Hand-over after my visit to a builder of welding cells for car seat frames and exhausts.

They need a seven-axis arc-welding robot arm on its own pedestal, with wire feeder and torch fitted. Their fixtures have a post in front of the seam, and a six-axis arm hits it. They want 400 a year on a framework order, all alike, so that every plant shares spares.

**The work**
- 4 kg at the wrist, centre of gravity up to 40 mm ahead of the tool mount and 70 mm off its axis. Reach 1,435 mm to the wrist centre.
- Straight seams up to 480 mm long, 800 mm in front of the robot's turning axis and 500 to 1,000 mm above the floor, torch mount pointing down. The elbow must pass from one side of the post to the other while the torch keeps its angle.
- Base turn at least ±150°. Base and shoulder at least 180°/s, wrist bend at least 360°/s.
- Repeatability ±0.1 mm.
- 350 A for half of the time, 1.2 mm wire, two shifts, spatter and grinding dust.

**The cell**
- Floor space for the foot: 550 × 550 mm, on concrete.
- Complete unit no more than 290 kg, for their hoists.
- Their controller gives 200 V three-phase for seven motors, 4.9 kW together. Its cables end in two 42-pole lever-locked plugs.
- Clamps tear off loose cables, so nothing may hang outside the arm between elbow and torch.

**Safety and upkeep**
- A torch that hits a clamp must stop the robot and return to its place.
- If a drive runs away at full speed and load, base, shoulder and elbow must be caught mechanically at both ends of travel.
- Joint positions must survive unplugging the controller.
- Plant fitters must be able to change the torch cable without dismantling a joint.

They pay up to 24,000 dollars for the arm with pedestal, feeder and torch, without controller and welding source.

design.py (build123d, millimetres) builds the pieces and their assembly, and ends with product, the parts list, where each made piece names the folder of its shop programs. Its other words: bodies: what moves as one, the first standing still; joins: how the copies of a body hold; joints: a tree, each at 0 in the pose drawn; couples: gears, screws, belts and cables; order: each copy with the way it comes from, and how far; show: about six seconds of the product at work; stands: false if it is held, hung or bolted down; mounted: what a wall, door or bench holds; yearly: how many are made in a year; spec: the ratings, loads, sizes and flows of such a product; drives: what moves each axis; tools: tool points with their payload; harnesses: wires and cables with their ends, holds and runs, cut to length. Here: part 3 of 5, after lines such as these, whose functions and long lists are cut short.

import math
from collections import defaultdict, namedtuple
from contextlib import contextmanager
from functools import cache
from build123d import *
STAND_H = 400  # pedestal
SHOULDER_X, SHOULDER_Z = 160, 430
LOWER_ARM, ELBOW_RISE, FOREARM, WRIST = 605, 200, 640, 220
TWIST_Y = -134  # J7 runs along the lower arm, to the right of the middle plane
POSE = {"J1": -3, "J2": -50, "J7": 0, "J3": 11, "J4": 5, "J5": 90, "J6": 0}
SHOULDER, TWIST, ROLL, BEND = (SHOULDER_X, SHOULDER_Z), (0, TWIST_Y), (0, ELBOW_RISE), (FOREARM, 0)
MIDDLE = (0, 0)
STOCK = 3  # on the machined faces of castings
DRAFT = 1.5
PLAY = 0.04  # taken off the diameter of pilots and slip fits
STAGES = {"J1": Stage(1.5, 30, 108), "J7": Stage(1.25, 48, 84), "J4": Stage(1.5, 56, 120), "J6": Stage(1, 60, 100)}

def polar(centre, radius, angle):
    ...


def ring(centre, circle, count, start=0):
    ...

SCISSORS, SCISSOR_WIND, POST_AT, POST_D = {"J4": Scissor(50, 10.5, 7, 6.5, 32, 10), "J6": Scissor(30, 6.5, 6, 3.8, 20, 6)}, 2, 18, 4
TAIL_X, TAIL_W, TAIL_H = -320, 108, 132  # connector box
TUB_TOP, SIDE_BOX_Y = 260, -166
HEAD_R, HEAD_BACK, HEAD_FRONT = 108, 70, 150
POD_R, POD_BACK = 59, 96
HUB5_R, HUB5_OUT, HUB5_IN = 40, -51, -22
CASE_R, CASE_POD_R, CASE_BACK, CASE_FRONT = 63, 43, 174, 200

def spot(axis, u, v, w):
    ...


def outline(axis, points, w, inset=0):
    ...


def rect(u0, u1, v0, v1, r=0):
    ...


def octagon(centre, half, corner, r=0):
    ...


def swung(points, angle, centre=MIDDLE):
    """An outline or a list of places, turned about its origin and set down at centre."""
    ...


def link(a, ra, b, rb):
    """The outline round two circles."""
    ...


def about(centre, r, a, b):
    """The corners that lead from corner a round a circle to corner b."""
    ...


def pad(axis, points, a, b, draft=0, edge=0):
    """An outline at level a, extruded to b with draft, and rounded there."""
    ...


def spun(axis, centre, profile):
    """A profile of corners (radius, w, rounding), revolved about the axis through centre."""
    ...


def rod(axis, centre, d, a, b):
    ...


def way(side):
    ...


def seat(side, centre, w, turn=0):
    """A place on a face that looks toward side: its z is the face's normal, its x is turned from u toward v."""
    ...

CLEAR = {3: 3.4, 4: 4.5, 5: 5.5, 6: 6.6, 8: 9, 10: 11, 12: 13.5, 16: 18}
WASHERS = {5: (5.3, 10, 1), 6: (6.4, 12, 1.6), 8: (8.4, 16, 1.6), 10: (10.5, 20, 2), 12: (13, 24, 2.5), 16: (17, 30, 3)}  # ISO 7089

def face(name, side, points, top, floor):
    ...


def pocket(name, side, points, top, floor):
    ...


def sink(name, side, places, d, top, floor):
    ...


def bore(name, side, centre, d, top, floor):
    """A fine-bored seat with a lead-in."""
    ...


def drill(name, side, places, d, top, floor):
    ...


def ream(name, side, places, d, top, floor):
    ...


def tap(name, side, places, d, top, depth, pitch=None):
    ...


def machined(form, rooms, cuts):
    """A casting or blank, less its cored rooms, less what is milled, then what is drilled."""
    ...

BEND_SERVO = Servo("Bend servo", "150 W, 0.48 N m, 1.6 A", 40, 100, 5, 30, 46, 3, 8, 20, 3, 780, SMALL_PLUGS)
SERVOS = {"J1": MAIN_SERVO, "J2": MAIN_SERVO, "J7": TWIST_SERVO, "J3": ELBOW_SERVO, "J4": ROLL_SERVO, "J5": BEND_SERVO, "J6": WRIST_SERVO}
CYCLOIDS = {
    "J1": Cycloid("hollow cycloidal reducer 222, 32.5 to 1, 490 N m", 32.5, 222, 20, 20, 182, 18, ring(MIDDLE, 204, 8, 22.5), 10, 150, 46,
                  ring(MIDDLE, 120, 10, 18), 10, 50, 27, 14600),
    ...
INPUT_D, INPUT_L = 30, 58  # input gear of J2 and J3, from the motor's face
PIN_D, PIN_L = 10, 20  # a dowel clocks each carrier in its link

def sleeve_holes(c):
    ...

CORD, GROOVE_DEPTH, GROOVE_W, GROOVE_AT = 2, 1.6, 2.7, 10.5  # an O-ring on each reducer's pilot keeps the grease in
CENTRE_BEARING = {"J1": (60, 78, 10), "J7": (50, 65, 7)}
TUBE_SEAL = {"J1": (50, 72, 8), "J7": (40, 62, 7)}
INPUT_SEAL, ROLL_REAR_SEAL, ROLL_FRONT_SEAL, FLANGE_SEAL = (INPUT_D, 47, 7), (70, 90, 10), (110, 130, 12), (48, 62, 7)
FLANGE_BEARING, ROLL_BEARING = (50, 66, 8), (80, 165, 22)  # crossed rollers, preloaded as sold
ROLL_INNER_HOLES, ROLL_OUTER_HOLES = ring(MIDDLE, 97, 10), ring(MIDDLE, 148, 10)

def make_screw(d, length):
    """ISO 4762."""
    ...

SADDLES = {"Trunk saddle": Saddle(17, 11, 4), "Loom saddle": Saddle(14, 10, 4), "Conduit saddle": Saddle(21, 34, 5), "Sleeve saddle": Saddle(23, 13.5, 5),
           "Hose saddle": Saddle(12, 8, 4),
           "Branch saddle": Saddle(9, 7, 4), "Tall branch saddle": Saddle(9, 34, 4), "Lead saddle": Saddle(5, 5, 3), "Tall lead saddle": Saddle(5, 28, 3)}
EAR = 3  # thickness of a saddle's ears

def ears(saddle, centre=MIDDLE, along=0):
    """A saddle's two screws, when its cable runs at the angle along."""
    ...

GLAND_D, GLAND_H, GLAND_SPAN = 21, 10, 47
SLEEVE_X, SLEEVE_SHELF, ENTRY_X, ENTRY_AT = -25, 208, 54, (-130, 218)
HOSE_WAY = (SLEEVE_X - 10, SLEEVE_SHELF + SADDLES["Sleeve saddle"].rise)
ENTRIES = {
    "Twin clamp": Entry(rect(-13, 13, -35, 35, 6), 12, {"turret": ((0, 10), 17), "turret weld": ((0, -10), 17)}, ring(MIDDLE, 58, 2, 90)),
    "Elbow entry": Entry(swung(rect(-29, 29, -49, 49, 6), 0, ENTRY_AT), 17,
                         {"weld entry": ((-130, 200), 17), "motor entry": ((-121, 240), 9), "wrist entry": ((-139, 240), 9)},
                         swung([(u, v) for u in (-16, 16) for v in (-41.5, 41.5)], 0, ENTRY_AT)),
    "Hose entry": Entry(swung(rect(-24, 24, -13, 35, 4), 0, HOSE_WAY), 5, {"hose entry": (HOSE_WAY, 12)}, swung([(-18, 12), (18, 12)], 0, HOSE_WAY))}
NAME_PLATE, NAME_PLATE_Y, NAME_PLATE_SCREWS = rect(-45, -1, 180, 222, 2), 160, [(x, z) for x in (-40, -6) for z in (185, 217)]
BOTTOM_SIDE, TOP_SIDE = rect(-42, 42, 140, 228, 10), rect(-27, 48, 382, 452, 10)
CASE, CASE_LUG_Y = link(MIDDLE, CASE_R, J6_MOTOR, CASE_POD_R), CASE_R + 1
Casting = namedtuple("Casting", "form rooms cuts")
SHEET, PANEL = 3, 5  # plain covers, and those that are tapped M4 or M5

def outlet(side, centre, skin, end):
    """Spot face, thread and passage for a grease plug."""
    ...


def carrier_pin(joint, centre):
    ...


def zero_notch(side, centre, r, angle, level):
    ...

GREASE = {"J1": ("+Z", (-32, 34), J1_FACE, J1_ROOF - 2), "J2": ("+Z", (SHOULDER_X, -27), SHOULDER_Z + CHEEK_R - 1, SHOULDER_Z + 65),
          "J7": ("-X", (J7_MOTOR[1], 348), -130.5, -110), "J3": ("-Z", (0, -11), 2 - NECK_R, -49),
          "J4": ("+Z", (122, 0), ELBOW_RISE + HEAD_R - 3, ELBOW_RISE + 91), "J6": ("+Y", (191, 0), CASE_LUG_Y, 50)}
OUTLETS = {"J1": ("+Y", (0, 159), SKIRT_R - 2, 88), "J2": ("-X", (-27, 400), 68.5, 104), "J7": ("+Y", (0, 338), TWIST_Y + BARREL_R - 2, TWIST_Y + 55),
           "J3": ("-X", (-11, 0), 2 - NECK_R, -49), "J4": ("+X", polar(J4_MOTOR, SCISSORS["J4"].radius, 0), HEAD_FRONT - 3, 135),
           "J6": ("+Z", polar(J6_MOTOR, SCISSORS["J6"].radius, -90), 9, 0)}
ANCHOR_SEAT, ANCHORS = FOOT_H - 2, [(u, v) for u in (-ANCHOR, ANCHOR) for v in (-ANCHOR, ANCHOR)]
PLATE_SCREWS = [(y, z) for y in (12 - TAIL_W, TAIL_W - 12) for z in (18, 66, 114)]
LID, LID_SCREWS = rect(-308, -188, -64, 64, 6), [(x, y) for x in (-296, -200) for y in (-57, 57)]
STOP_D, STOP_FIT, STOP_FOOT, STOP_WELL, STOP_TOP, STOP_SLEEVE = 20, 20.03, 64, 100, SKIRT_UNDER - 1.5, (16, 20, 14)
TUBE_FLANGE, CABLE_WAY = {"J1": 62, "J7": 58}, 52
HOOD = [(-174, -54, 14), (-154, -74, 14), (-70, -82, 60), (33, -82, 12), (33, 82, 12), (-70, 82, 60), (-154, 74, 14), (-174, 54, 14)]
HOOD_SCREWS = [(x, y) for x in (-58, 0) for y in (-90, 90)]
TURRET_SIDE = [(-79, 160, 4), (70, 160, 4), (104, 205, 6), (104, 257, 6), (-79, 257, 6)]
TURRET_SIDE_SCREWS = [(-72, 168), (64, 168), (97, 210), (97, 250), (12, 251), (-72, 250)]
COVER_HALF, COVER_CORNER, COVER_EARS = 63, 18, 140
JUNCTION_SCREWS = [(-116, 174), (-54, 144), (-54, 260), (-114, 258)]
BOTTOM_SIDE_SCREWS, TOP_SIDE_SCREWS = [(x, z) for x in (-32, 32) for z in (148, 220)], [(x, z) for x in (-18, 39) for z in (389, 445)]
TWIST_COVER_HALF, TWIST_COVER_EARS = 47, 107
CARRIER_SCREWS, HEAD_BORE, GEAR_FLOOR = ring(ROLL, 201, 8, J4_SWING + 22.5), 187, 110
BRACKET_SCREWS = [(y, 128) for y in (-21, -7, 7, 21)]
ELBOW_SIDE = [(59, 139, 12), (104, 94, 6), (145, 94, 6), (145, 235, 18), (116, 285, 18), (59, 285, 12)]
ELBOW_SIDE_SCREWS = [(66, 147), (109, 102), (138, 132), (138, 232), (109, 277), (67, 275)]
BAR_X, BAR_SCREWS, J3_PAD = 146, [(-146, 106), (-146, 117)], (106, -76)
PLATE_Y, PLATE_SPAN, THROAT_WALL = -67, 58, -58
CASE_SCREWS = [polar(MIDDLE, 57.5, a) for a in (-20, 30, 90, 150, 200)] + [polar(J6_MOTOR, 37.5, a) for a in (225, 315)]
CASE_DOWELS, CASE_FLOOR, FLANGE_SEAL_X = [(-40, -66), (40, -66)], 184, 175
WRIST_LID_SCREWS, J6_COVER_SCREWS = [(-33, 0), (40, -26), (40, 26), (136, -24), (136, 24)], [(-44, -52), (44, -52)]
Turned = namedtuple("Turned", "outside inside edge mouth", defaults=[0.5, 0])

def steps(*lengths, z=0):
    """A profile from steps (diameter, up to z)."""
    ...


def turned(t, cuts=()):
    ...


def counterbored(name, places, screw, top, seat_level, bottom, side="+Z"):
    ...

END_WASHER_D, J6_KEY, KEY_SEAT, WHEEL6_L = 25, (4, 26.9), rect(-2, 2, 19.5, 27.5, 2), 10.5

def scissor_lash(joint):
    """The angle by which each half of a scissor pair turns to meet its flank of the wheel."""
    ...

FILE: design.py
def spring_gap(joint):
    """The angle at which the spring's ends bear on the posts."""
    return round(POST_AT - scissor_lash(joint) + math.degrees(math.asin(POST_D / 2 / SCISSORS[joint].radius)), 1)


def make_scissor_spring(joint):
    s, gap = SCISSORS[joint], spring_gap(joint)
    with BuildPart() as spring:
        with BuildSketch(Plane.XZ.rotated((0, 0, gap))):
            with Locations((s.radius, 0)):
                Circle(s.wire / 2)
        revolve(axis=Axis.Z, revolution_arc=360 - 2 * gap)
    return spring.part


TUBE_L, TUBE_WALL, LINER_WALL, LINER_NOSE, LINER_GRIP = {"J1": 118, "J7": 95}, 2.5, 1.5, {"J1": 20, "J7": 24}, 0.08
# A bead at the tip of each liner snaps into a groove in the middle of the guard tube
BEAD_H, BEAD_L, BEAD_RAMP, BEAD_GROOVE_DEPTH, BEAD_GROOVE_W = 0.4, 3, 2, 0.5, 7.6
WRIST_LINER_L, WRIST_LINER_BORE, GUARD_T = 51, 13, 3


def guard_tube(joint):
    """Its cone leads the lip seal on."""
    d, length = CYCLOIDS[joint].tube, TUBE_L[joint]
    bore_d = d - 2 * TUBE_WALL
    return Turned([*steps((TUBE_FLANGE[joint] - PLAY, 2.9), (d, length - 4)), (d - 3, length)],
                  steps((bore_d, (length - BEAD_GROOVE_W) / 2), (bore_d + 2 * BEAD_GROOVE_DEPTH, (length + BEAD_GROOVE_W) / 2), (bore_d, length)))


def tube_liner(joint):
    # One is pressed into each end of a guard tube; its bell mouth stands out past the edges of the casting
    d, length = CYCLOIDS[joint].tube, LINER_NOSE[joint] + (TUBE_L[joint] - 1) / 2
    bore_d = d - 2 * TUBE_WALL
    outside = steps((d - 0.5, LINER_NOSE[joint]), (bore_d + LINER_GRIP, length - BEAD_L), (bore_d + 2 * BEAD_H, length - BEAD_RAMP))
    return Turned([*outside, (bore_d - BEAD_H, length)], steps((bore_d - 2 * LINER_WALL, length)), mouth=3)


SHAFT_BACK, WHEEL4_X, ROLL_BEARING_X, CARRIER_X, FLANGE_BACK = 92, 119, 154, 145, 171
# The tool flange runs without play in one crossed roller bearing, good for 200 N m. A screwed ring clamps its outer ring in the
# gear cover
FLANGE_BEARING_X, FLANGE_THREAD, NUT_L, RETAINER_T, RETAINER_H, RETAINER_SCREWS = 199, (11, 18), 6, 2, 2.7, ring(MIDDLE, 78, 8, 22.5)
WHEEL6_X, FLANGE_SHOULDER = FLANGE_BEARING_X - WHEEL6_L, FLANGE_BEARING_X + FLANGE_BEARING[2]
TOOL_HOLES, TOOL_PIN = ring(MIDDLE, 56, 6), polar(MIDDLE, 28.5, 30)  # hollow welding flange: bore 42 H7, six M4 on 56
# The torch hangs on the sensor's moving nose alone, and has room to tilt 6 degrees. A dowel clocks the holder on the nose and a
# key the neck in the holder
SENSOR_L, NOSE_D, NOSE_BORE, NOSE_END, NOSE_FLAT, NOSE_PIN = 24, 46, 30, 42, 22, (0, 19)
HOLDER_BACK, HOLDER_L, SOCKET_L, SLEEVE_L, SHANK_D, SHANK_FLAT, NECK_KEY = WRIST + SENSOR_L + 2, 59, 16, 21, 22, 10, (4, 12.8)

LOCK_SCREW, SHANK_SCREWS, BODY_BACK, BODY_L, BODY_SHOULDER = 9, (42, 52), 238, 41.8, 14
BUSH_HOLE, BUSH_COLLAR, CUP_D, CUP_L = 10, 3, 13, 14
ROUND = {
    **{f"{joint} guard tube": (guard_tube(joint), []) for joint in TUBE_L}, **{f"{joint} tube liner": (tube_liner(joint), []) for joint in TUBE_L},
    "End washer": (Turned(steps((END_WASHER_D, 3)), steps((6.6, 3)), 0.3), []),
    # The skirt above it keeps it in its blind hole
    "Stop pin": (Turned(steps((STOP_FIT, STOP_TOP - STOP_FOOT - STOP_SLEEVE[2]), (STOP_SLEEVE[0] + LINER_GRIP, STOP_TOP - STOP_FOOT)), []), []),
    "Roll shaft": (Turned([(65.8, 0), *steps((70, 48), (80 - PLAY, 84), z=5.5), (108.2, 84), *steps((110, 104), (70 - PLAY, 108), z=86.5)],
                          steps((60, 104), (65, 108))), [drill("root screws", "+Z", ROLL_INNER_HOLES, CLEAR[5], 104, 83)]),
    "Guide pipe": (Turned(steps((59.7, 106.2), (64.5, 110.8)), steps((54, 110.8)), 0.8), []),
    "Roll bearing carrier": (Turned([*steps((HEAD_BORE - 3 * PLAY, 5), (2 * HEAD_R, 19)), (188, 19), (166, 48)],
                                    steps((165, 31), (134, 33), (130, 45), (116, 48))),
                             [tap("bearing screws", "-Z", ROLL_OUTER_HOLES, 5, 31, 10),
                              *counterbored("head screws", [(y, z - ELBOW_RISE) for y, z in CARRIER_SCREWS], 6, 19, 14, 4),
                              zero_notch("+Z", MIDDLE, 82, 90, 48)]),
    "Wrist liner": (Turned([*steps((20, 2), (16.04, 9)), (15.4, 11), (15.4, WRIST_LINER_L)], steps((WRIST_LINER_BORE, WRIST_LINER_L)), 0.4, 2.5), []),
    # It turns with the wrist, and keeps the J6 leads off the pulley and the belt
    "Pulley guard": (Turned(steps((42, GUARD_T), (WRIST_LINER_BORE + LINER_GRIP, 23)), steps((WRIST_LINER_BORE - 2 * LINER_WALL, 23)), 0.4, 3), []),
    "Bearing retainer": (Turned(steps((86, RETAINER_H)), steps((61, RETAINER_T), (FLANGE_BEARING[1] + 0.2, RETAINER_H)), 0.2),
                         [tap("clamp screws", "+Z", RETAINER_SCREWS, 3, RETAINER_H, 4)]),
    "Flange nut": (Turned(steps((60, NUT_L)), steps((FLANGE_BEARING[0], NUT_L)), 0.3),
                   [pocket("spanner slot", "+Z", swung(rect(28, 38, -2.5, 2.5, 1.5), 90 * k), NUT_L, NUT_L / 2) for k in range(4)]),
    "Tool flange": (Turned([(FLANGE_SEAL[0] - 2.4, 0), *steps((FLANGE_SEAL[0], FLANGE_THREAD[0]), (FLANGE_BEARING[0], FLANGE_THREAD[1]), (48.6, 20.1),
                                                              (FLANGE_BEARING[0], FLANGE_SHOULDER - FLANGE_BACK), (55, 40), (68, 49), z=3)],
                           steps((42, 49)), 0.3),
                    [tap("tool screws", "+Z", TOOL_HOLES, 4, 49, 8.5), ream("pin hole", "+Z", [TOOL_PIN], 4, 49, 43), zero_notch("+Z", MIDDLE, 34, 90, 49),
                     pocket("key seat", "+X", KEY_SEAT, 25, 22.8)]),
    "Torch holder": (Turned([(72, 0), (72, 14), (48, HOLDER_L)], steps((NOSE_D, SOCKET_L), (NOSE_BORE, SOCKET_L + SLEEVE_L), (SHANK_D, HOLDER_L)), 1),
                     [ream("dowel", "-Z", swung([NOSE_PIN], -90), 4, SOCKET_L, SOCKET_L + 7), tap("set screws", "-X", [(0, z) for z in SHANK_SCREWS], 6, -31, 23),
                      tap("lock screw", "-X", [(0, LOCK_SCREW)], 6, -36, 16)]),
    "Torch body": (Turned(steps((16, 11), (13.6, BODY_SHOULDER), (22 - PLAY, BODY_L)), steps((8, 28), (14.4, 31), (14, BODY_L))),
                   [pocket("spanner flat", "-Z", swung(rect(9.5, 21, -11, 11, 5), angle), BODY_SHOULDER, 22) for angle in (0, 180)]),
    "Insulating sleeve": (Turned(steps((NOSE_BORE - 0.2, SLEEVE_L - 0.1)), steps((22.2, 17.8), (16.2, SLEEVE_L - 0.1))), []),
    "Torch insulator": (Turned(steps((22, 7)), steps((16.1, 7)), 0.3), []),
    "Tip holder": (Turned(steps((10, 7), (8.6, 9), (13, 27), (9, 61)), steps((5, 51), (6, 61)), 0.3), [drill("gas ports", "+X", [(0, 39)], 2, 7, -7)]),
    "Contact tip": (Turned([*steps((6, 6), (4.6, 8), (8, 21)), (5, 30)], steps((2.5, 19), (1.4, 30)), 0.3), []),
    "Gas nozzle": (Turned([(21, 0), (21, 17), (23, 18), (23, 31), (19, 33), (19, 42), (15.5, 60)],
                          [*steps((18, 10.5), (18.2, 13), (16, 40)), (12.5, 50), (12.5, 60)], 0.3), []),
    # The feeder's live screws pass the earthed bracket in these, and their heads lie at the bottom of a plugged cup
    "Insulating bush": (Turned(steps((22, CUP_L + BUSH_COLLAR), (BUSH_HOLE - 0.2, CUP_L + 15.5)), steps((CUP_D, CUP_L), (6.4, CUP_L + 15.5)), 0.1), [])}


def make_round(name):
    return turned(*ROUND[name])


def make_bush_plug():
    return turned(Turned(steps((17, 2), (CUP_D + 0.2, 8)), []))


def make_torch_holder():
    with BuildPart() as holder:
        add(make_round("Torch holder"))
        add(pad("Z", rect(0, NECK_KEY[1], -NECK_KEY[0] / 2, NECK_KEY[0] / 2), SOCKET_L, HOLDER_L + 1), mode=Mode.SUBTRACT)
    return holder.part


NECK_D, NECK_START, NECK_RUN, NECK_BEND, NECK_RADIUS, NECK_END = 18, HOLDER_BACK + HOLDER_L, 30, 45, 70, 60
JACKET_BORE, CONDUCTOR_D, CONDUCTOR_BORE, CONDUCTOR_TAIL = 16, 14, 7, NECK_START - BODY_BACK - 28
JACKET_END, RING_END, CONDUCTOR_END, NOZZLE_SEAT, TIP_SEAT = -17, -10, 2, 14, 46  # along the neck's end
LINER_D, LINER_BORE = 4, 1.6


def neck_end():
    """The end of the torch neck, with z along it."""
    return Pos(NECK_RUN, 0, -NECK_RADIUS) * Rot(0, NECK_BEND, 0) * Pos(NECK_END, 0, NECK_RADIUS) * Rot(0, 90, 0)


def along_neck(d, bore_d, before=0, beyond=0):
    with BuildPart() as neck:
        with BuildLine():
            straight = Line((-before, 0, 0), (NECK_RUN, 0, 0))
            bend = TangentArc(straight @ 1, (neck_end() * Pos(0, 0, -NECK_END)).position, tangent=(1, 0, 0))
            Line(bend @ 1, (neck_end() * Pos(0, 0, beyond)).position)
        with BuildSketch(Plane.YZ.offset(-before)):
            Circle(d / 2)
            Circle(bore_d / 2, mode=Mode.SUBTRACT)
        sweep()
    return neck.part


def make_torch_neck():
    """The dead steel jacket of the neck, with its keyed shank. Jacket, insulation and conductor are bent together, and sold as one."""
    back = SOCKET_L + SLEEVE_L - HOLDER_L
    with BuildPart() as jacket:
        add(along_neck(NECK_D, JACKET_BORE, 0, JACKET_END))
        add(spun("X", MIDDLE, [(JACKET_BORE / 2, back), (SHANK_D / 2 - 0.5, back), ((SHANK_D - PLAY) / 2, back + 0.5), ((SHANK_D - PLAY) / 2, 0), (14, 0),
                               (14, 4, 1), (JACKET_BORE / 2, 4)]))
        add(pad("Z", rect(back + 2, -2, 0.01 - NECK_KEY[0] / 2, NECK_KEY[0] / 2 - 0.01, 1.9), SHANK_FLAT, NECK_KEY[1] - 0.2))
        add(pad("Z", rect(back, -2, -10, 10), -SHANK_FLAT, -SHANK_D), mode=Mode.SUBTRACT)
    return jacket.part


def make_neck_insulation():
    return along_neck(JACKET_BORE - PLAY, CONDUCTOR_D + PLAY, NECK_START - BODY_BACK - BODY_L - 0.2, RING_END)


def make_neck_conductor():
    with BuildPart() as conductor:
        add(along_neck(CONDUCTOR_D, CONDUCTOR_BORE, CONDUCTOR_TAIL, CONDUCTOR_END))
        with Locations(neck_end() * Pos(0, 0, CONDUCTOR_END)):
            Hole(5, 11)
    return conductor.part


def make_nozzle_insulator():
    """Two threaded brass sleeves with heat-proof thermoset moulded between them, drawn as one"""
    seat_level = NOZZLE_SEAT - RING_END
    return turned(Turned(steps((21, seat_level), (18, seat_level + 10)), steps((CONDUCTOR_D, 12), (14.4, seat_level + 10)), 0.3))


def make_neck_liner():
    """Leads the wire from the cable end to the contact tip; the gas flows round it. The cable end traps its flat head."""
    with BuildPart() as liner:
        add(along_neck(LINER_D, LINER_BORE, NECK_START - BODY_BACK, TIP_SEAT - 0.5))
        with BuildSketch(Plane.YZ.offset(BODY_BACK - NECK_START)):
            SlotOverall(14, LINER_D + 0.5)
            Circle(LINER_BORE / 2, mode=Mode.SUBTRACT)
        extrude(amount=-0.9)
    return liner.part


GEAR_COVER_T = 10
GEAR_COVER = Casting(lambda: pad("Z", CASE, -STOCK, GEAR_COVER_T + STOCK, DRAFT), list, [
    face("joint face", "-Z", rect(-66, 66, -126, 66), -STOCK, 0), bore("bearing seat", "-Z", MIDDLE, FLANGE_BEARING[1], 0, FLANGE_SHOULDER - CASE_FRONT),
    sink("shaft way", "-Z", [MIDDLE], 61, FLANGE_SHOULDER - CASE_FRONT, GEAR_COVER_T + 0.5),
    drill("retainer screws", "-Z", RETAINER_SCREWS, CLEAR[3], 0, GEAR_COVER_T),
    ream("dowels", "-Z", CASE_DOWELS, 4.02, 0, 6), drill("screw holes", "-Z", CASE_SCREWS, CLEAR[4], 0, GEAR_COVER_T),
    face("front face", "+Z", rect(-66, 66, -126, 66), GEAR_COVER_T + STOCK, GEAR_COVER_T), sink("screw heads", "+Z", CASE_SCREWS, 8, GEAR_COVER_T, 5),
    sink("heads of the retainer screws", "+Z", RETAINER_SCREWS, 6.5, GEAR_COVER_T, 5), zero_notch("+Z", MIDDLE, 40, 90, GEAR_COVER_T), *outlet(*OUTLETS["J6"])])


def make_wrist_gear_cover():
    return machined(GEAR_COVER.form(), GEAR_COVER.rooms(), GEAR_COVER.cuts)


def make_key():
    """DIN 6885 A 4 x 4 x 8."""
    return pad("X", KEY_SEAT, 22.8, 26.8)


# ---- Flat pieces: outline, thickness, holes (places, diameter), tapped holes (places, thread), windows
Plate = namedtuple("Plate", "outline thick holes taps windows", defaults=[(), ()])
PEDESTAL_T, PEDESTAL_HALF, PEDESTAL_WALL = 16, 161, 6
FLOOR_ANCHORS = [(u, v) for u in (-210, 210) for v in (-210, 210)]
# Han 10B bulkhead housings: 73 x 43, screws 83 x 32, and 57 over the lever and its pivots
HAN_OVER, HAN_PITCH = 57, 62
HAN_SOCKETS, HAN_SCREWS = [(k * HAN_PITCH - 1, 66) for k in range(2)], [(u, v) for u in (-16, 16) for v in (-41.5, 41.5)]
Inlet = namedtuple("Inlet", "at d span")
INLETS = {"Welding socket": Inlet((-59, 86), 26, 38), "Gas union": Inlet((-46, 41), 12, 24), "Feeder socket": Inlet((-72, 41), 12, 24)}
BOARD_AT, BOARD_SIZE, BOARD_T, BOARD_HOLES = (-246, -22), (76, 50), 1.6, [(u, v) for u in (-33, 33) for v in (-20, 20)]
BATTERY_AT, BATTERY_SPAN = (-248, 28), 72
BOTTOM_SLEEVE, TOP_SLEEVE, ELBOW_SLEEVE, BAR_SLEEVE = (0, 169), (10, 408), (98, 215), (-197, 109)
SLEEVE_AIM = {"Bottom": 64, "Top": 100, "Elbow": 130}  # the sleeve bows forward between the halves of the arm, as slack for J7
SHELF_SLEEVE, SHELF_AIM = (-18, -210), -40
# The turret's side cover is slotted to its top edge, so that it goes on and comes off with the gas hose in place
HOSE_SLOT = [(HOSE_WAY[0] + u, z, r) for u, z, r in ((10, 257, 2), (10, HOSE_WAY[1] - 10, 9), (-10, HOSE_WAY[1] - 10, 9), (-10, 257, 2))]
STAND_OFF_SCREWS = [(SLEEVE_X + u, 188) for u in (-14, 14)]
BRACKET_T, BRACKET_BEND = 8, 12
FEEDER_SCREWS, FEEDER_UNDER = [(x, y) for x in (-140, -20) for y in (-18, 18)], 160
SLEEVE = SADDLES["Sleeve saddle"]
PLATES = {
    "Pedestal foot": Plate(rect(-240, 240, -240, 240, 20), PEDESTAL_T, [(FLOOR_ANCHORS, 18), ([MIDDLE], 260)]),
    "Pedestal top": Plate(rect(-175, 175, -183, 183, 20), PEDESTAL_T, [([MIDDLE], 200)], [(ANCHORS, 16)]),
    "Connector plate": Plate(rect(3 - TAIL_W, TAIL_W - 3, 8, 124, 6), PANEL, [(PLATE_SCREWS, CLEAR[5]), *(([i.at], i.d + 0.5) for i in INLETS.values())],
                             [([p for c in HAN_SOCKETS for p in swung(HAN_SCREWS, 0, c)] + [p for i in INLETS.values() for p in ring(i.at, i.span, 2, 90)], 4)],
                             [swung(rect(-17.5, 17.5, -32.5, 32.5, 3), 0, c) for c in HAN_SOCKETS]),
    "Battery lid": Plate(LID, SHEET, [(LID_SCREWS, CLEAR[4]), (swung(BOARD_HOLES, 0, BOARD_AT), 4.2)], [(ring(BATTERY_AT, BATTERY_SPAN, 2), 3)]),
    "Turret side cover": Plate([*TURRET_SIDE[:-1], *HOSE_SLOT, TURRET_SIDE[-1]], PANEL, [(TURRET_SIDE_SCREWS, CLEAR[4])],
                               [(STAND_OFF_SCREWS, 5), (ENTRIES["Hose entry"].screws, 4)]),
    "Junction cover": Plate([(-123, 169, 13), (-47, 130, 5), (-47, 267, 5), (-123, 267, 13)], SHEET, [(JUNCTION_SCREWS, CLEAR[4])]),
    "Bottom side cover": Plate(BOTTOM_SIDE, PANEL, [(BOTTOM_SIDE_SCREWS, CLEAR[4])], [(ears(SLEEVE, BOTTOM_SLEEVE, SLEEVE_AIM["Bottom"]), 5)]),
    "Top side cover": Plate(TOP_SIDE, PANEL, [(TOP_SIDE_SCREWS, CLEAR[4])], [(ears(SLEEVE, TOP_SLEEVE, SLEEVE_AIM["Top"]), 5)]),
    "Elbow side cover": Plate(ELBOW_SIDE, PANEL, [(ELBOW_SIDE_SCREWS, CLEAR[4])], [(ears(SLEEVE, ELBOW_SLEEVE, SLEEVE_AIM["Elbow"]), 5)]),
    "Elbow stand off": Plate(rect(-224, -138, 96, 126, 3), PANEL, [(BAR_SCREWS, CLEAR[5])], [(ears(SLEEVE, BAR_SLEEVE, 90), 5)]),
    "Feeder insulator": Plate(rect(-160, 6, -32, 30, 4), 5, [(FEEDER_SCREWS, BUSH_HOLE)]),
    "Name plate": Plate(NAME_PLATE, 1.5, [(NAME_PLATE_SCREWS, CLEAR[3])]),
    "J5 motor plate": Plate(rect(-38, 38, -21.5, 21.5, 5), SHEET, [([MIDDLE], BEND_SERVO.pilot + 0.3)], [(ring(MIDDLE, BEND_SERVO.circle, 4, 45), 3)],
                            [swung(rect(-4.25, 4.25, -2.25, 2.25, 2.25), 0, c) for c in ring(MIDDLE, PLATE_SPAN, 2)]),
    "Wrist lid": Plate(about(MIDDLE, HUB5_R - 1, (167, 31, 3), (167, -31, 3)), 1.5, [(WRIST_LID_SCREWS, CLEAR[3])])}


def make_plate(name):
    p = PLATES[name]
    with BuildPart() as plate:
        add(pad("Z", p.outline, 0, p.thick))
        for window in p.windows:
            add(pad("Z", window, 0, p.thick), mode=Mode.SUBTRACT)
        for places, d in (*p.holes, *p.taps):
            with Locations(*places):
                Hole(d / 2)
    return plate.part


# Bent angles, drawn with the outer corner along y: the long leg lies on z = 0 toward +x, the short one rises at x = 0.
# Holes are (x, y) in the long leg and (y, z) in the short one.
Angle = namedtuple("Angle", "long short width thick radius holes taps windows short_holes")
ANGLES = {
    "Pedestal wall": Angle(2 * PEDESTAL_HALF - PEDESTAL_WALL, 2 * PEDESTAL_HALF, STAND_H - 2 * PEDESTAL_T, PEDESTAL_WALL, 10, [], [],
                           [rect(90, 230, 130, 156, 13)], []),
    "Turret stand off": Angle(68, 30, 54, PANEL, 5, [], [([(SIDE_BOX_Y - PANEL - y, SLEEVE_X - x) for x, y in ears(SLEEVE, SHELF_SLEEVE, SHELF_AIM)], 5)], [],
                              [([(x - SLEEVE_X, SLEEVE_SHELF - z) for x, z in STAND_OFF_SCREWS], CLEAR[5])]),
    "Feeder bracket": Angle(POD_BACK + 162, 37, 60, BRACKET_T, BRACKET_BEND, [([(POD_BACK - x, y) for x, y in FEEDER_SCREWS], BUSH_HOLE)], [], [],
                            [([(y, FEEDER_UNDER - 5 - z) for y, z in BRACKET_SCREWS], CLEAR[5])])}


def make_angle(name):
    a = ANGLES[name]
    with BuildPart() as angle:
        add(pad("Y", [(0, 0, a.radius + a.thick), (a.long, 0), (a.long, a.thick), (a.thick, a.thick, a.radius), (a.thick, a.short), (0, a.short)], -a.width / 2,
                a.width / 2))
        add([pad("Z", w, 0, a.thick) for w in a.windows] + [rod("Z", p, d, 0, a.thick) for places, d in a.holes + a.taps for p in places]
            + [rod("X", p, d, 0, a.thick) for places, d in a.short_holes for p in places], mode=Mode.SUBTRACT)
    return angle.part


# ---- Plastic covers: tiers (outline, up to z), draft, wall, ears, screw, openings (outline, from z, to z) and raised panels (outline, up to z)
Cover = namedtuple("Cover", "tiers draft wall ears screw windows panels", defaults=[()])
TWIST_COVER = [p for p in octagon(MIDDLE, TWIST_COVER_HALF, 14, 9) if p[1] < 0]
TWIST_COVER[1:1] = [(side * TWIST_COVER_HALF, TWIST_COVER_HALF, 7) for side in (1, -1)]


def fluted(half):
    """The motor cover's section, with a flute along each corner."""
    flat = half - COVER_CORNER
    return [p for k in range(4) for p in swung([(half, flat - 3, 4), (flat - 1, flat - 1, 8), (flat - 3, half, 4)], 90 * k)]


COVERS = {
    "Motor cover": Cover([(octagon(MIDDLE, COVER_HALF, COVER_CORNER, 8), 25), (fluted(COVER_HALF - 1), 84), (fluted(COVER_HALF - 3), 112),
                          (octagon(MIDDLE, 58, 32, 12), 138)], 1, SHEET, ring(MIDDLE, COVER_EARS, 2, 90), 4, [(rect(46, 70, -25, 25, 3), 106, 140)]),
    "Twist motor cover": Cover([(TWIST_COVER, 139)], 1, SHEET, ring(MIDDLE, TWIST_COVER_EARS, 2), 4,  # open toward the arm, so that it slides off backward
                               [(rect(32, 46.5, -23, 23, 3), 106, 141), (rect(-43.5, 43.5, 30, 56, 3), -1, 134)], [(rect(-48.5, -36, 11, 37, 3.5), 90)]),
    "Turret hood": Cover([(HOOD, 34), (rect(-150, 26, -68, 68, 24), 64)], 5, SHEET, HOOD_SCREWS, 4, []),
    "Wrist motor cover": Cover([([(-38, 46, 6), (38, 46, 6), (38, 99, 10), (20, 118, 10), (-20, 118, 10), (-38, 99, 10)], 117)], 1, 2,
                               [(y, -z) for y, z in J6_COVER_SCREWS], 3, [(rect(-34, -22, 44, 52, 1), -1, 28)], [(rect(-14, 14, 108, 119, 2.5), 104)])}


def cover_body(c, wall=0):
    """A cover's outside, or with wall the room in it."""
    slope, low = math.tan(math.radians(c.draft)), 0
    with BuildPart() as body:
        for points, top in c.tiers:
            with BuildPart() as tier:
                loft([Face(outline("Z", points, z, wall + slope * (z - low))) for z in (low - wall, top - wall)], ruled=True)
                if top == c.tiers[-1][1]:
                    fillet(tier.faces().sort_by(Axis.Z)[-1].edges(), c.wall + 1 - wall)
            low = top
        for points, top in c.panels:
            loft([Face(outline("Z", points, z, wall + slope * z)) for z in (-wall, top - wall)], ruled=True)
    return body.part


def cover_ears(c):
    with BuildPart() as lugs:
        with BuildSketch():
            with Locations(*c.ears):
                Circle(2 * c.screw + 1)
        extrude(amount=c.wall)
    return lugs.part


def cover_window(points, low, high):
    return pad("Z", points, *((low, high) if low < 0 else (high, low)), 1)


def make_cover(name):
    c = COVERS[name]
    with BuildPart() as cover:
        add([cover_body(c), cover_ears(c)])
        add(cover_body(c, c.wall), mode=Mode.SUBTRACT)
        for window in c.windows:
            add(cover_window(*window), mode=Mode.SUBTRACT)
        with Locations(*c.ears):
            Hole(CLEAR[c.screw] / 2)
    return cover.part


# ---- Electrical fittings
def make_battery_board():
    with BuildPart() as board:
        with BuildSketch():
            Rectangle(*BOARD_SIZE)
            with Locations(*BOARD_HOLES):
                Circle(1.6, mode=Mode.SUBTRACT)
        extrude(amount=BOARD_T)
    return board.part


def make_battery_pack():
    with BuildPart() as pack:
        add(pad("Z", rect(-41, 41, -7, 7, 3), 0, EAR))
        add(pad("Z", rect(-29, 29, -17, 17, 3), 0, 18, 0, 2))
        with PolarLocations(BATTERY_SPAN / 2, 2):
            Hole(CLEAR[3] / 2)
    return pack.part


HAN_BACK, INLET_BACK = 14, 16


def make_han_socket():
    with BuildPart() as socket:
        add(pad("Z", rect(-21.5, 21.5, -46.5, 46.5, 4), 0, EAR))
        add([pad("Z", rect(-21.5, 21.5, -36.5, 36.5, 4), 0, 28), pad("Z", rect(-17, 17, -32, 32, 3), -HAN_BACK, 0)])
        add([pad("X", link((0, 14), 7, (-51, 32), 5), side * 24, side * 27) for side in (-1, 1)])  # the lever straddles the hood
        add([rod("X", (0, 14), 8, -HAN_OVER / 2, HAN_OVER / 2), rod("X", (-51, 32), 8, -25, 25)])
        add(pad("Z", rect(-17.5, 17.5, -32.5, 32.5, 2), 14, 28), mode=Mode.SUBTRACT)
        with Locations(*[(*p, EAR) for p in HAN_SCREWS]):
            Hole(CLEAR[4] / 2, EAR)
    return socket.part


def make_inlet(name):
    i = INLETS[name]
    with BuildPart() as inlet:
        add(pad("Z", rect(-i.d / 2 - 2, i.d / 2 + 2, -i.span / 2 - 5, i.span / 2 + 5, 5), 0, EAR))
        add(rod("Z", MIDDLE, i.d, -INLET_BACK, 16))
        with Locations((0, 0, 16)):
            Hole(i.d / 4, 12)
        with PolarLocations(i.span / 2, 2, 90):
            Hole(CLEAR[4] / 2)
    return inlet.part


# ---- Bought wire feeder, shock sensor and torch cable end
FEEDER_FRONT, FEEDER_NOSE, FEEDER_SIDE, FEED_ROLLS = 6, 22, -32, [(x, ELBOW_RISE + v) for x in (-108, -68) for v in (-15.2, 15.2)]
WELD_STUD, PIN_CLAMP, GAS_PORT, CONTROL_PORT, SENSOR_PORT = (-28, 220), (-6, ELBOW_RISE), (-154, 232), (-154, 184), (18, 226)
POWER_PIN_D, POWER_PIN_L, POWER_BOOT_L, DOOR_SCREWS = 13, 36, 40, [(x, 248) for x in (-126, -68)]
LIVE_FRAME, POWER_BLOCK, ROLL_ROOM = rect(-148, 2, FEEDER_UNDER, 234), rect(-42, 2, 186, 234), rect(-132, -44, 166, 236, 8)
PALM_W, PALM_T, LUG_L, LUG_RISE = 24, 4.5, 43, 10  # tubular lug for 70 mm2 and M8
LUG_WASHERS = {"Lug washer": (8.4, 24, 2), "Lug spring washer": (8.4, 18, 2)}  # ISO 7093, and DIN 6796 pressed flat


def make_feeder_frame():
    with BuildPart() as frame:
        add(pad("Y", LIVE_FRAME, FEEDER_SIDE + 3, 27))
        add([pad("Y", ROLL_ROOM, FEEDER_SIDE, 7), pad("Y", POWER_BLOCK, FEEDER_SIDE, 14), rod("X", ROLL, 4, -200, 0),
             *(rod("Z", p, 6, FEEDER_UNDER, FEEDER_UNDER + 15) for p in FEEDER_SCREWS)], mode=Mode.SUBTRACT)
    return frame.part


def make_power_block():
    """It carries the welding current from the lug to the torch cable's power pin."""
    with BuildPart() as block:
        add([pad("Y", POWER_BLOCK, FEEDER_SIDE, 14), rod("X", ROLL, 24, 0, FEEDER_NOSE)])
        add([rod("X", ROLL, 4, -50, 0), rod("X", ROLL, POWER_PIN_D, FEEDER_NOSE - POWER_PIN_L - 1, FEEDER_NOSE), rod("Y", PIN_CLAMP, 6, FEEDER_SIDE, 0),
             rod("Y", WELD_STUD, 8, FEEDER_SIDE, -12)], mode=Mode.SUBTRACT)
    return block.part


def make_welding_lug():
    """Its barrel lies under a shrink sleeve."""
    with BuildPart() as lug:
        add(pad("Z", rect(-PALM_W / 2, 20, -PALM_W / 2, PALM_W / 2, 10), 0, PALM_T))
        add(spun("X", (0, LUG_RISE), [(0, 14), (7, 14), (9.5, 20), (9.5, LUG_L, 1), (0, LUG_L)]))
        Hole(4.2)
    return lug.part


def make_feeder_housing():
    """The insulating shell round the live frame."""
    with BuildPart() as housing:
        add(pad("Y", [(-170, FEEDER_UNDER, 3), (FEEDER_FRONT, FEEDER_UNDER, 3), (FEEDER_FRONT, 238, 6), (-46, 238, 4), (-58, 256, 6), (-170, 256, 6)],
                FEEDER_SIDE, 30))
        add([rod("X", ROLL, 36, 0, FEEDER_NOSE), rod("X", ROLL, 16, -196, -160), rod("Z", (-88, -12), 12, 250, 268),
             rod("Z", (-88, -12), 22, 268, 290)])  # outlet, wire inlet, pressure knob
        add([pad("Y", LIVE_FRAME, FEEDER_SIDE + 3, 27), pad("Y", POWER_BLOCK, FEEDER_SIDE, 0),
             pad("Y", ROLL_ROOM, FEEDER_SIDE, 7), rod("X", ROLL, 24, 0, FEEDER_NOSE), rod("X", ROLL, 4, -200, 0),
             *(rod("Y", p, 4, FEEDER_SIDE, FEEDER_SIDE + 10) for p in DOOR_SCREWS)], mode=Mode.SUBTRACT)
    return housing.part


def make_feeder_door():
    """It covers the rolls, the clamp screw and the welding lug."""
    box = rect(-138, 8, 162, 240, 6)
    with BuildPart() as door:
        add([pad("Y", box, FEEDER_SIDE, FEEDER_SIDE - 28, 0, 3), pad("Y", rect(-134, -60, 236, 254, 4), FEEDER_SIDE, FEEDER_SIDE - 2)])
        extrude(Face(outline("Y", box, FEEDER_SIDE, 2)), amount=26, dir=(0, -1, 0), mode=Mode.SUBTRACT)
        add(pad("Y", rect(0, 10, WELD_STUD[1] - 13, WELD_STUD[1] + 13), FEEDER_SIDE, FEEDER_SIDE - 25), mode=Mode.SUBTRACT)
        add([rod("Y", p, CLEAR[4], FEEDER_SIDE, FEEDER_SIDE - 2) for p in DOOR_SCREWS], mode=Mode.SUBTRACT)
    return door.part


WORM_WHEEL = (-88, 196)


def make_feeder_gearbox():
    with BuildPart() as gearbox:
        add(spun("Y", WORM_WHEEL, [(0, 30), (42, 30), (42, 91.6), (41, 91.6), (41, 92.4), (42, 92.4), (42, 95, 1), (28, 95), (20, 98), (0, 98)]))  # with its lid
        add([seat("+Y", p, 95) * make_screw(4, 8) for p in ring(WORM_WHEEL, 70, 4, 45)])  # the lid's screws
        add(spun("X", (62, 214), [(0, -92), (29.5, -92, 4), (29.5, -46), (31.5, -46), (31.5, -40), (0, -40)]))
    return gearbox.part


def make_feeder_rolls():
    with BuildPart() as rolls:
        add(pad("Y", rect(-130, -46, 168, 234, 7), 7, 5))
        for p in FEED_ROLLS:
            add(spun("Y", p, [(0, 5), (15, 5), (15, -7, 1), (7, -7), (7, -14, 2), (0, -14)]))
    return rolls.part


def make_feeder_motor():
    return spun("X", (62, 214), [(0, -40), (29, -40), (29, 30), (25, 32), (25, 54, 4), (0, 54)])


def make_shock_sensor():
    """The fixed part, on the tool flange."""
    with BuildPart() as sensor:
        add(spun("Z", MIDDLE, [(17, -5), (20.4, -5), (21 - PLAY / 2, -4.4), (21 - PLAY / 2, 0), (36, 0), (36, -7), (54, -7, 1), (54, 3, 3), (46, 5),
                               (47, SENSOR_L, 3), (22.5, SENSOR_L), (22.5, SENSOR_L - 3), (23.55, SENSOR_L - 3), (23.55, NOSE_SEAT), (17, NOSE_SEAT)]))
        with Locations(*[(*p, SENSOR_L) for p in TOOL_HOLES]):
            CounterBoreHole(CLEAR[4] / 2, 4, 6)
        add(rod("Z", TOOL_PIN, 4.05, 0, 7), mode=Mode.SUBTRACT)
        with PolarLocations(56, 8, 22.5):  # notches in the rim
            Hole(6)
    return sensor.part


def make_sensor_nose():
    r = (NOSE_D - PLAY) / 2
    with BuildPart() as nose:
        add(spun("Z", MIDDLE, [(NOSE_BORE / 2, NOSE_SEAT), (23.5, NOSE_SEAT), (23.5, NOSE_SEAT + 3), (20, NOSE_SEAT + 3), (20, SENSOR_L + 2), (r, SENSOR_L + 2),
                               (r, NOSE_END - 0.6), (r - 0.6, NOSE_END), (NOSE_BORE / 2, NOSE_END)]))
        add([rod("Z", NOSE_PIN, 4.02, NOSE_END - 7, NOSE_END), pad("Y", rect(-10, 10, NOSE_END - 11, NOSE_END - 3), -NOSE_FLAT, -NOSE_D)], mode=Mode.SUBTRACT)
    return nose.part


# The rigid end of the torch cable stops inside the tool flange, where 6 degrees of tilt move it 5 of the 9 that it has. Behind it
# there is only the cable, in a hollow rubber boot that folds against the wrist. The sensor's terminals lie in the boot's step
NOSE_SEAT, STEM_FACE, STEM_D, STEM_L, BOOT_SEAT_D, BOOT_SEAT = 12, BODY_BACK + BODY_SHOULDER, 26, 70, 23.6, 60
BOOT_STEP, BOOT_END, BOOT_WALL, BOOT_BORE = 96, 146, 1.5, 22.4
CUFF_D, CUFF_L = 20, 28  # each end grips the cable's jacket


def cuff(mouth, passage):
    return [(CUFF_D / 2, mouth, 1), (CUFF_D / 2, mouth - CUFF_L), (passage, mouth - CUFF_L)]


def make_cable_end():
    """A slim insulated stem, screwed to the torch body in front of the wrist and pushed back through the sensor."""
    with BuildPart() as stem:
        add(spun("Z", MIDDLE, [(8, 0), (11.1, 0), (11.1, -9.8), (STEM_D / 2, -9.8), (STEM_D / 2, BOOT_SEAT), (BOOT_SEAT_D / 2, BOOT_SEAT),
                               (BOOT_SEAT_D / 2, STEM_L), *cuff(STEM_L, 4), (4, 15), (8, 15)]))
        add([pad("Z", swung(rect(-10, 10, 11, 14), angle), 24, 36) for angle in (0, 180)], mode=Mode.SUBTRACT)  # spanner flats
    return stem.part

def make_torch_boot():
    """Its neck is stretched by 5% over the stem."""
    r, bulb, w = STEM_D / 2, 19, BOOT_WALL
    return spun("Z", MIDDLE, [(BOOT_BORE / 2, BOOT_SEAT), (r, BOOT_SEAT), (r, BOOT_STEP), (bulb, BOOT_STEP), (bulb, BOOT_STEP + 12, 20), (14, BOOT_END, 1),
                              (CUFF_D / 2, BOOT_END, 1), (CUFF_D / 2, BOOT_END - 8), (15 - w, BOOT_END - 8), (bulb - w, BOOT_STEP + 12, 18),
                              (bulb - w, BOOT_STEP + w), (BOOT_BORE / 2, BOOT_STEP + w)])


def make_power_pin():
    """The liner fills its tip; the gas enters behind that by two cross holes."""
    r, port = (POWER_PIN_D - PLAY) / 2, -14
    with BuildPart() as pin:
        add(spun("Z", MIDDLE, [(LINER_D / 2, -POWER_PIN_L), (r - 1, -POWER_PIN_L), (r, 1 - POWER_PIN_L), (r, 0), (15, 0), (15, 20, 10), (14, POWER_BOOT_L, 1),
                               *cuff(POWER_BOOT_L, CONDUCTOR_BORE / 2), (CONDUCTOR_BORE / 2, port - 3), (LINER_D / 2, port - 3)]))
        add(rod("Y", (0, port), 3.5, -r, r), mode=Mode.SUBTRACT)
    return pin.part


# ---- Where every copy stands, and the order in which the robot goes together
F0 = Pos(0, 0, STAND_H) * Rot(0, 0, -90)
F1 = F0 * Rot(0, 0, POSE["J1"])
F2 = F1 * Pos(SHOULDER_X, 0, SHOULDER_Z) * Rot(0, POSE["J2"], 0)
F7 = F2 * Pos(0, TWIST_Y, 0) * Rot(0, 0, POSE["J7"]) * Pos(0, -TWIST_Y, 0)
F3 = F7 * Pos(0, 0, LOWER_ARM) * Rot(0, POSE["J3"], 0)
F4 = F3 * Pos(0, 0, ELBOW_RISE) * Rot(POSE["J4"], 0, 0)
F5 = F4 * Pos(FOREARM, 0, 0) * Rot(0, POSE["J5"], 0)
F6 = F5 * Rot(POSE["J6"], 0, 0)
FRAMES = {"base": F0, "turret": F1, "lower arm": F2, "twisted arm": F7, "elbow": F3, "forearm": F4, "wrist": F5, "torch": F6}
PLACES, BODIES, JOINS, COUPLES, SPINDLES, BENCHES = defaultdict(list), {body: [] for body in FRAMES}, [], [], [], [[]]


def point(body, *p):
    return [round(v, 4) for v in (FRAMES[body] * Pos(Vector(*p))).position]


def heading(body, side):
    return [round(v, 6) for v in (FRAMES[body] * Pos(way(side))).position - FRAMES[body].position]


def facing(side):
    return {"+": "-", "-": "+"}[side[0]] + side[1]


def copy(piece, body, place=Location(), turns_with=None):
    PLACES[piece].append(FRAMES[body] * place)
    BODIES.setdefault(turns_with or body, []).append(f"{piece}-{len(PLACES[piece])}")
    return BODIES[turns_with or body][-1]


def step(copies, body, side, travel):
    BENCHES[-1].append({"put": copies, "from": heading(body, side), "travel": travel})


def fit(piece, body, place=Location(), side="+Z", travel=60, turns_with=None, pressed_in=None):
    name = copy(piece, body, place, turns_with)
    step([name], body, side, travel)
    if pressed_in:
        JOINS.append([name, pressed_in, "press"])
    return name


def screws(d, length, body, side, places, level, turns_with=None):
    step([copy(f"Screw M{d}x{length}", body, seat(side, p, level), turns_with) for p in places], body, side, length + 2)


def washed_screws(d, length, body, side, places, level, way_out=()):
    """Screws whose heads would sink into what they hold without a washer."""
    step([copy(f"Washer M{d}", body, seat(side, p, level)) for p in places], body, side, 10)
    if way_out:
        by_way_of(body, *way_out)
    screws(d, length, body, side, places, level + WASHERS[d][2] * (1 if side[0] == "+" else -1))
    if way_out:
        by_way_of(body, *way_out)


def carrier_dowel(joint, link_copy, body, side, centre, level):
    """Its lands look along the bolt circle, so that it gives room toward the spigot and away from it."""
    (u, v), = carrier_pin(joint, MIDDLE)
    place = seat(side, *carrier_pin(joint, centre), level, math.degrees(math.atan2(v, u)))
    fit("Carrier dowel", body, place * Pos(0, 0, -PIN_L / 2), side, 20, pressed_in=link_copy)


def by_way_of(body, *moves):
    """The last step takes several straight moves, from its place outward."""
    BENCHES[-1][-1] = {"put": BENCHES[-1][-1]["put"], "path": [list(Vector(point(body, m)) - FRAMES[body].position) for m in moves]}


@contextmanager
def bench(name, body, side, travel):
    """What is fitted inside is built aside, and then brought in as one."""
    BENCHES.append([])
    yield
    bring_in(name, body, side, travel)


def bring_in(name, body, side, travel):
    steps_aside = BENCHES.pop()
    BENCHES[-1].append({"group": name, "steps": steps_aside})
    step(["@" + name], body, side, travel)


def flat(side, level, thick=SHEET):
    """The place of a flat piece that is drawn in (u, v), and lies on a face that looks toward side."""
    return seat(side, MIDDLE, level) if side in ("+X", "-Y", "+Z") else seat(facing(side), MIDDLE, level) * Pos(0, 0, -thick)


def spindle(name, body, side, centre):
    SPINDLES.append({"name": name, "type": "hinge", "on": body, "moves": name, "at": point(body, centre), "axis": heading(body, "+" + side[1])})


def mesh_angle(joint, toward, wheel_turn=0):
    """How a pinion that lies toward that angle from its wheel is turned, so that the teeth mesh."""
    stage = STAGES[joint]
    return (toward + 180 + 180 / stage.pinion - (wheel_turn - toward) * stage.wheel / stage.pinion) % (360 / stage.pinion)


MOTORS = {}


def servo(joint, body, side, centre, level, turn, key_turn=0, travel=60):
    """A servo with its shaft toward side, and its sockets at the angle turn."""
    s, place = SERVOS[joint], seat(side, centre, level, turn)
    parts = [copy(f"{s.label} {part}", body, place)
             for part in ("stator", "brake", "encoder")] + [copy(f"{s.label} rotor", body, seat(side, centre, level, key_turn), f"{joint} rotor")]
    step(parts, body, facing(side), travel)
    spindle(f"{joint} rotor", body, side, place.position)
    MOTORS[joint] = (parts, FRAMES[body] * place)


def saddle(kind, body, side, centre, level, along, length):
    s, out = SADDLES[kind], 1 if side[0] == "+" else -1
    place = seat(side, centre, level, along)
    name = fit(kind, body, place, side, 30)
    screws(s.screw, length, body, side, ears(s, centre, along), level + out * EAR)
    middle = FRAMES[body] * place * Pos(0, 0, s.rise)
    return {"by": name, "at": list(middle.position), "along": list(middle.x_axis.direction)}


def conduit_flange(body, place):
    name, middle = copy("Conduit flange", body, place), FRAMES[body] * place * Pos(0, 0, GLAND_H / 2)
    for copies in ([name], [copy("Screw M4x10", body, place * Pos(*p, EAR)) for p in ring(MIDDLE, GLAND_SPAN, 2)]):
        BENCHES[-1].append({"put": copies, "from": list(middle.z_axis.direction), "travel": 15})
    return {"by": name, "at": list(middle.position), "along": list(middle.z_axis.direction)}


def cable_entry(name, body, side, level, length):
    entry, out = ENTRIES[name], 1 if side[0] == "+" else -1
    frame = fit(name, body, flat(side, level, entry.thick), side, 15)
    screws(4, length, body, side, entry.screws, level + out * entry.thick)
    for hold, (place, _) in entry.ways.items():
        HOLDS[hold] = {"by": frame, "at": point(body, spot(side, *place, level + out * entry.thick / 2)), "along": heading(body, side), "after": frame}


def nipple(joint, body):
    side, centre, skin, _ = GREASE[joint]
    fit("Grease nipple", body, seat(side, centre, skin), side, 20)
    side, centre, skin, _ = OUTLETS[joint]
    if joint == "J6":  # in the gear cover
        side, skin = "+X", CASE_FRONT + skin
    fit("Grease plug", body, seat(side, centre, skin), side, 20)


def lined_tube(joint, body, centre, level):
    with bench(f"{joint} lined tube", body, "+Z", 100):
        tube = fit(f"{joint} guard tube", body, seat("+Z", centre, level))
        for side, mouth in (("-Z", level - LINER_NOSE[joint]), ("+Z", level + TUBE_L[joint] + LINER_NOSE[joint])):
            JOINS.append([fit(f"{joint} tube liner", body, seat(facing(side), centre, mouth), side, 70, pressed_in=tube), tube, "snap"])


def hollow_drive(joint, housing, body, fixed, centre, level, roof):
    """Seal, bearing, and the reducer with its centre gear go into their housing from below."""
    c, spinner = CYCLOIDS[joint], f"{joint} centre gear"
    fit(f"{joint} tube seal", body, seat("-Z", centre, roof + CENTRE_BEARING[joint][2] + TUBE_SEAL[joint][2] + 1), "-Z", 80, pressed_in=housing)
    rings = [copy(f"{joint} gear bearing outer", body, seat("+Z", centre, roof)), copy(f"{joint} gear bearing inner", body, seat("+Z", centre, roof), spinner)]
    with bench(f"{joint} reducer", body, "-Z", 80):
        place = seat("-Z", centre, level)
        parts = [copy(f"{joint} reducer case", body, place), copy(f"{joint} reducer carrier", fixed, place),
                 copy(f"{joint} reducer input", body, place, spinner)]
        step(parts, body, "-Z", 80)
        fit(f"{joint} O-ring", body, place * Pos(0, 0, -GROOVE_AT), "+Z", 30)
        fit(f"{joint} tube O-ring", fixed, place * Pos(0, 0, c.out - GROOVE_W / 2), "-Z", 10)
        wheel = fit(f"{joint} wheel", body, seat("+Z", centre, level + c.sleeve), "+Z", 20, spinner)
        screws(5, 12, body, "+Z", swung(sleeve_holes(c), 0, centre), level + c.sleeve + 6.5, spinner)
        step(rings, body, "+Z", 20)
    screws(c.case_screw, 30 if joint == "J7" else 25, body, "-Z", swung(c.case_holes, 0, centre), level - c.flange + c.case_screw)
    JOINS.append([rings[1], wheel, "press"])
    spindle(spinner, body, "+Z", spot("Z", *centre, level))
    COUPLES.append({"follows": spinner, "drive": joint, "ratio": -c.ratio, "between": [parts[2], parts[1]], "unit": True})


def upright_servo(joint, body, centre, level, turn, toward, way_out=()):
    """The J1 or J7 motor with its pinion."""
    s, stage, key_turn = SERVOS[joint], STAGES[joint], mesh_angle(joint, toward)
    end = level - s.reach - 0.5
    with bench(f"{joint} motor", body, "+Z", 150):
        servo(joint, body, "-Z", centre, level, turn, key_turn)
        pinion = fit(f"{joint} pinion", body, seat("-Z", centre, level - 4, key_turn), "-Z", 50, f"{joint} rotor")
        fit("End washer", body, seat("-Z", centre, end), "-Z", 10, f"{joint} rotor")
        screws(6, 16, body, "-Z", [centre], end - 3, f"{joint} rotor")
    if way_out:
        by_way_of(body, *way_out)
    for hand in (-1, 1):
        screws(s.screw, 25 if s.screw == 8 else 16, body, "+Z", [p for p in ring(centre, s.circle, 4, 45) if (p[1] - centre[1]) * hand > 0], level + s.flange)
        if way_out:
            by_way_of(body, (0, 0, 18), (0, 100 * hand, 0))
    COUPLES.append({"follows": f"{joint} rotor", "drive": f"{joint} centre gear", "ratio": -stage.wheel / stage.pinion,
                    "between": [pinion, f"{joint} wheel-1"]})


def coaxial_drive(joint, housing, body, other, centre, other_centre, level, motor_level, turn, sense):
    """The J2 or J3 drive: reducer from the right, seal, motor and cover from the left."""
    c, s, rotor = CYCLOIDS[joint], SERVOS[joint], f"{joint} rotor"
    # The input gear is listed with its reducer; in service it comes out through the seal on the motor's shaft
    fit("Input seal", body, seat("-Y", centre, motor_level - 4), "+Y", 30, pressed_in=housing)
    parts = [copy(f"{joint} reducer case", body, seat("-Y", centre, level)), copy(f"{joint} reducer carrier", other, seat("-Y", other_centre, level)),
             copy(f"{joint} reducer input", body, seat("-Y", centre, motor_level), rotor)]
    with bench(f"{joint} reducer", body, "-Y", 70):
        step(parts, body, "-Y", 70)
        fit(f"{joint} O-ring", body, seat("-Y", centre, level + GROOVE_AT), "+Y", 60)
        fit("Hub O-ring", other, seat("-Y", other_centre, level - c.out + GROOVE_DEPTH - CORD / 2), "-Y", 10)
    screws(c.case_screw, 30 if c.case_screw == 8 else 25, body, "-Y", swung(c.case_holes, 0, centre), level - c.flange + c.case_screw)
    servo(joint, body, "-Y", centre, motor_level, turn)
    screws(s.screw, 25, body, "+Y", ring(centre, s.circle, 4, 45), motor_level + s.flange)
    screws(6, 30, body, "-Y", [centre], motor_level - INPUT_L, rotor)
    fit("Motor cover", body, seat("+Y", centre, motor_level, turn), "+Y", 150)
    screws(4, 10, body, "+Y", ring(centre, COVER_EARS, 2, turn + 90), motor_level + SHEET)
    COUPLES.append({"follows": rotor, "drive": joint, "ratio": sense * c.ratio, "between": [parts[2], parts[1]], "unit": True})
    nipple(joint, body)
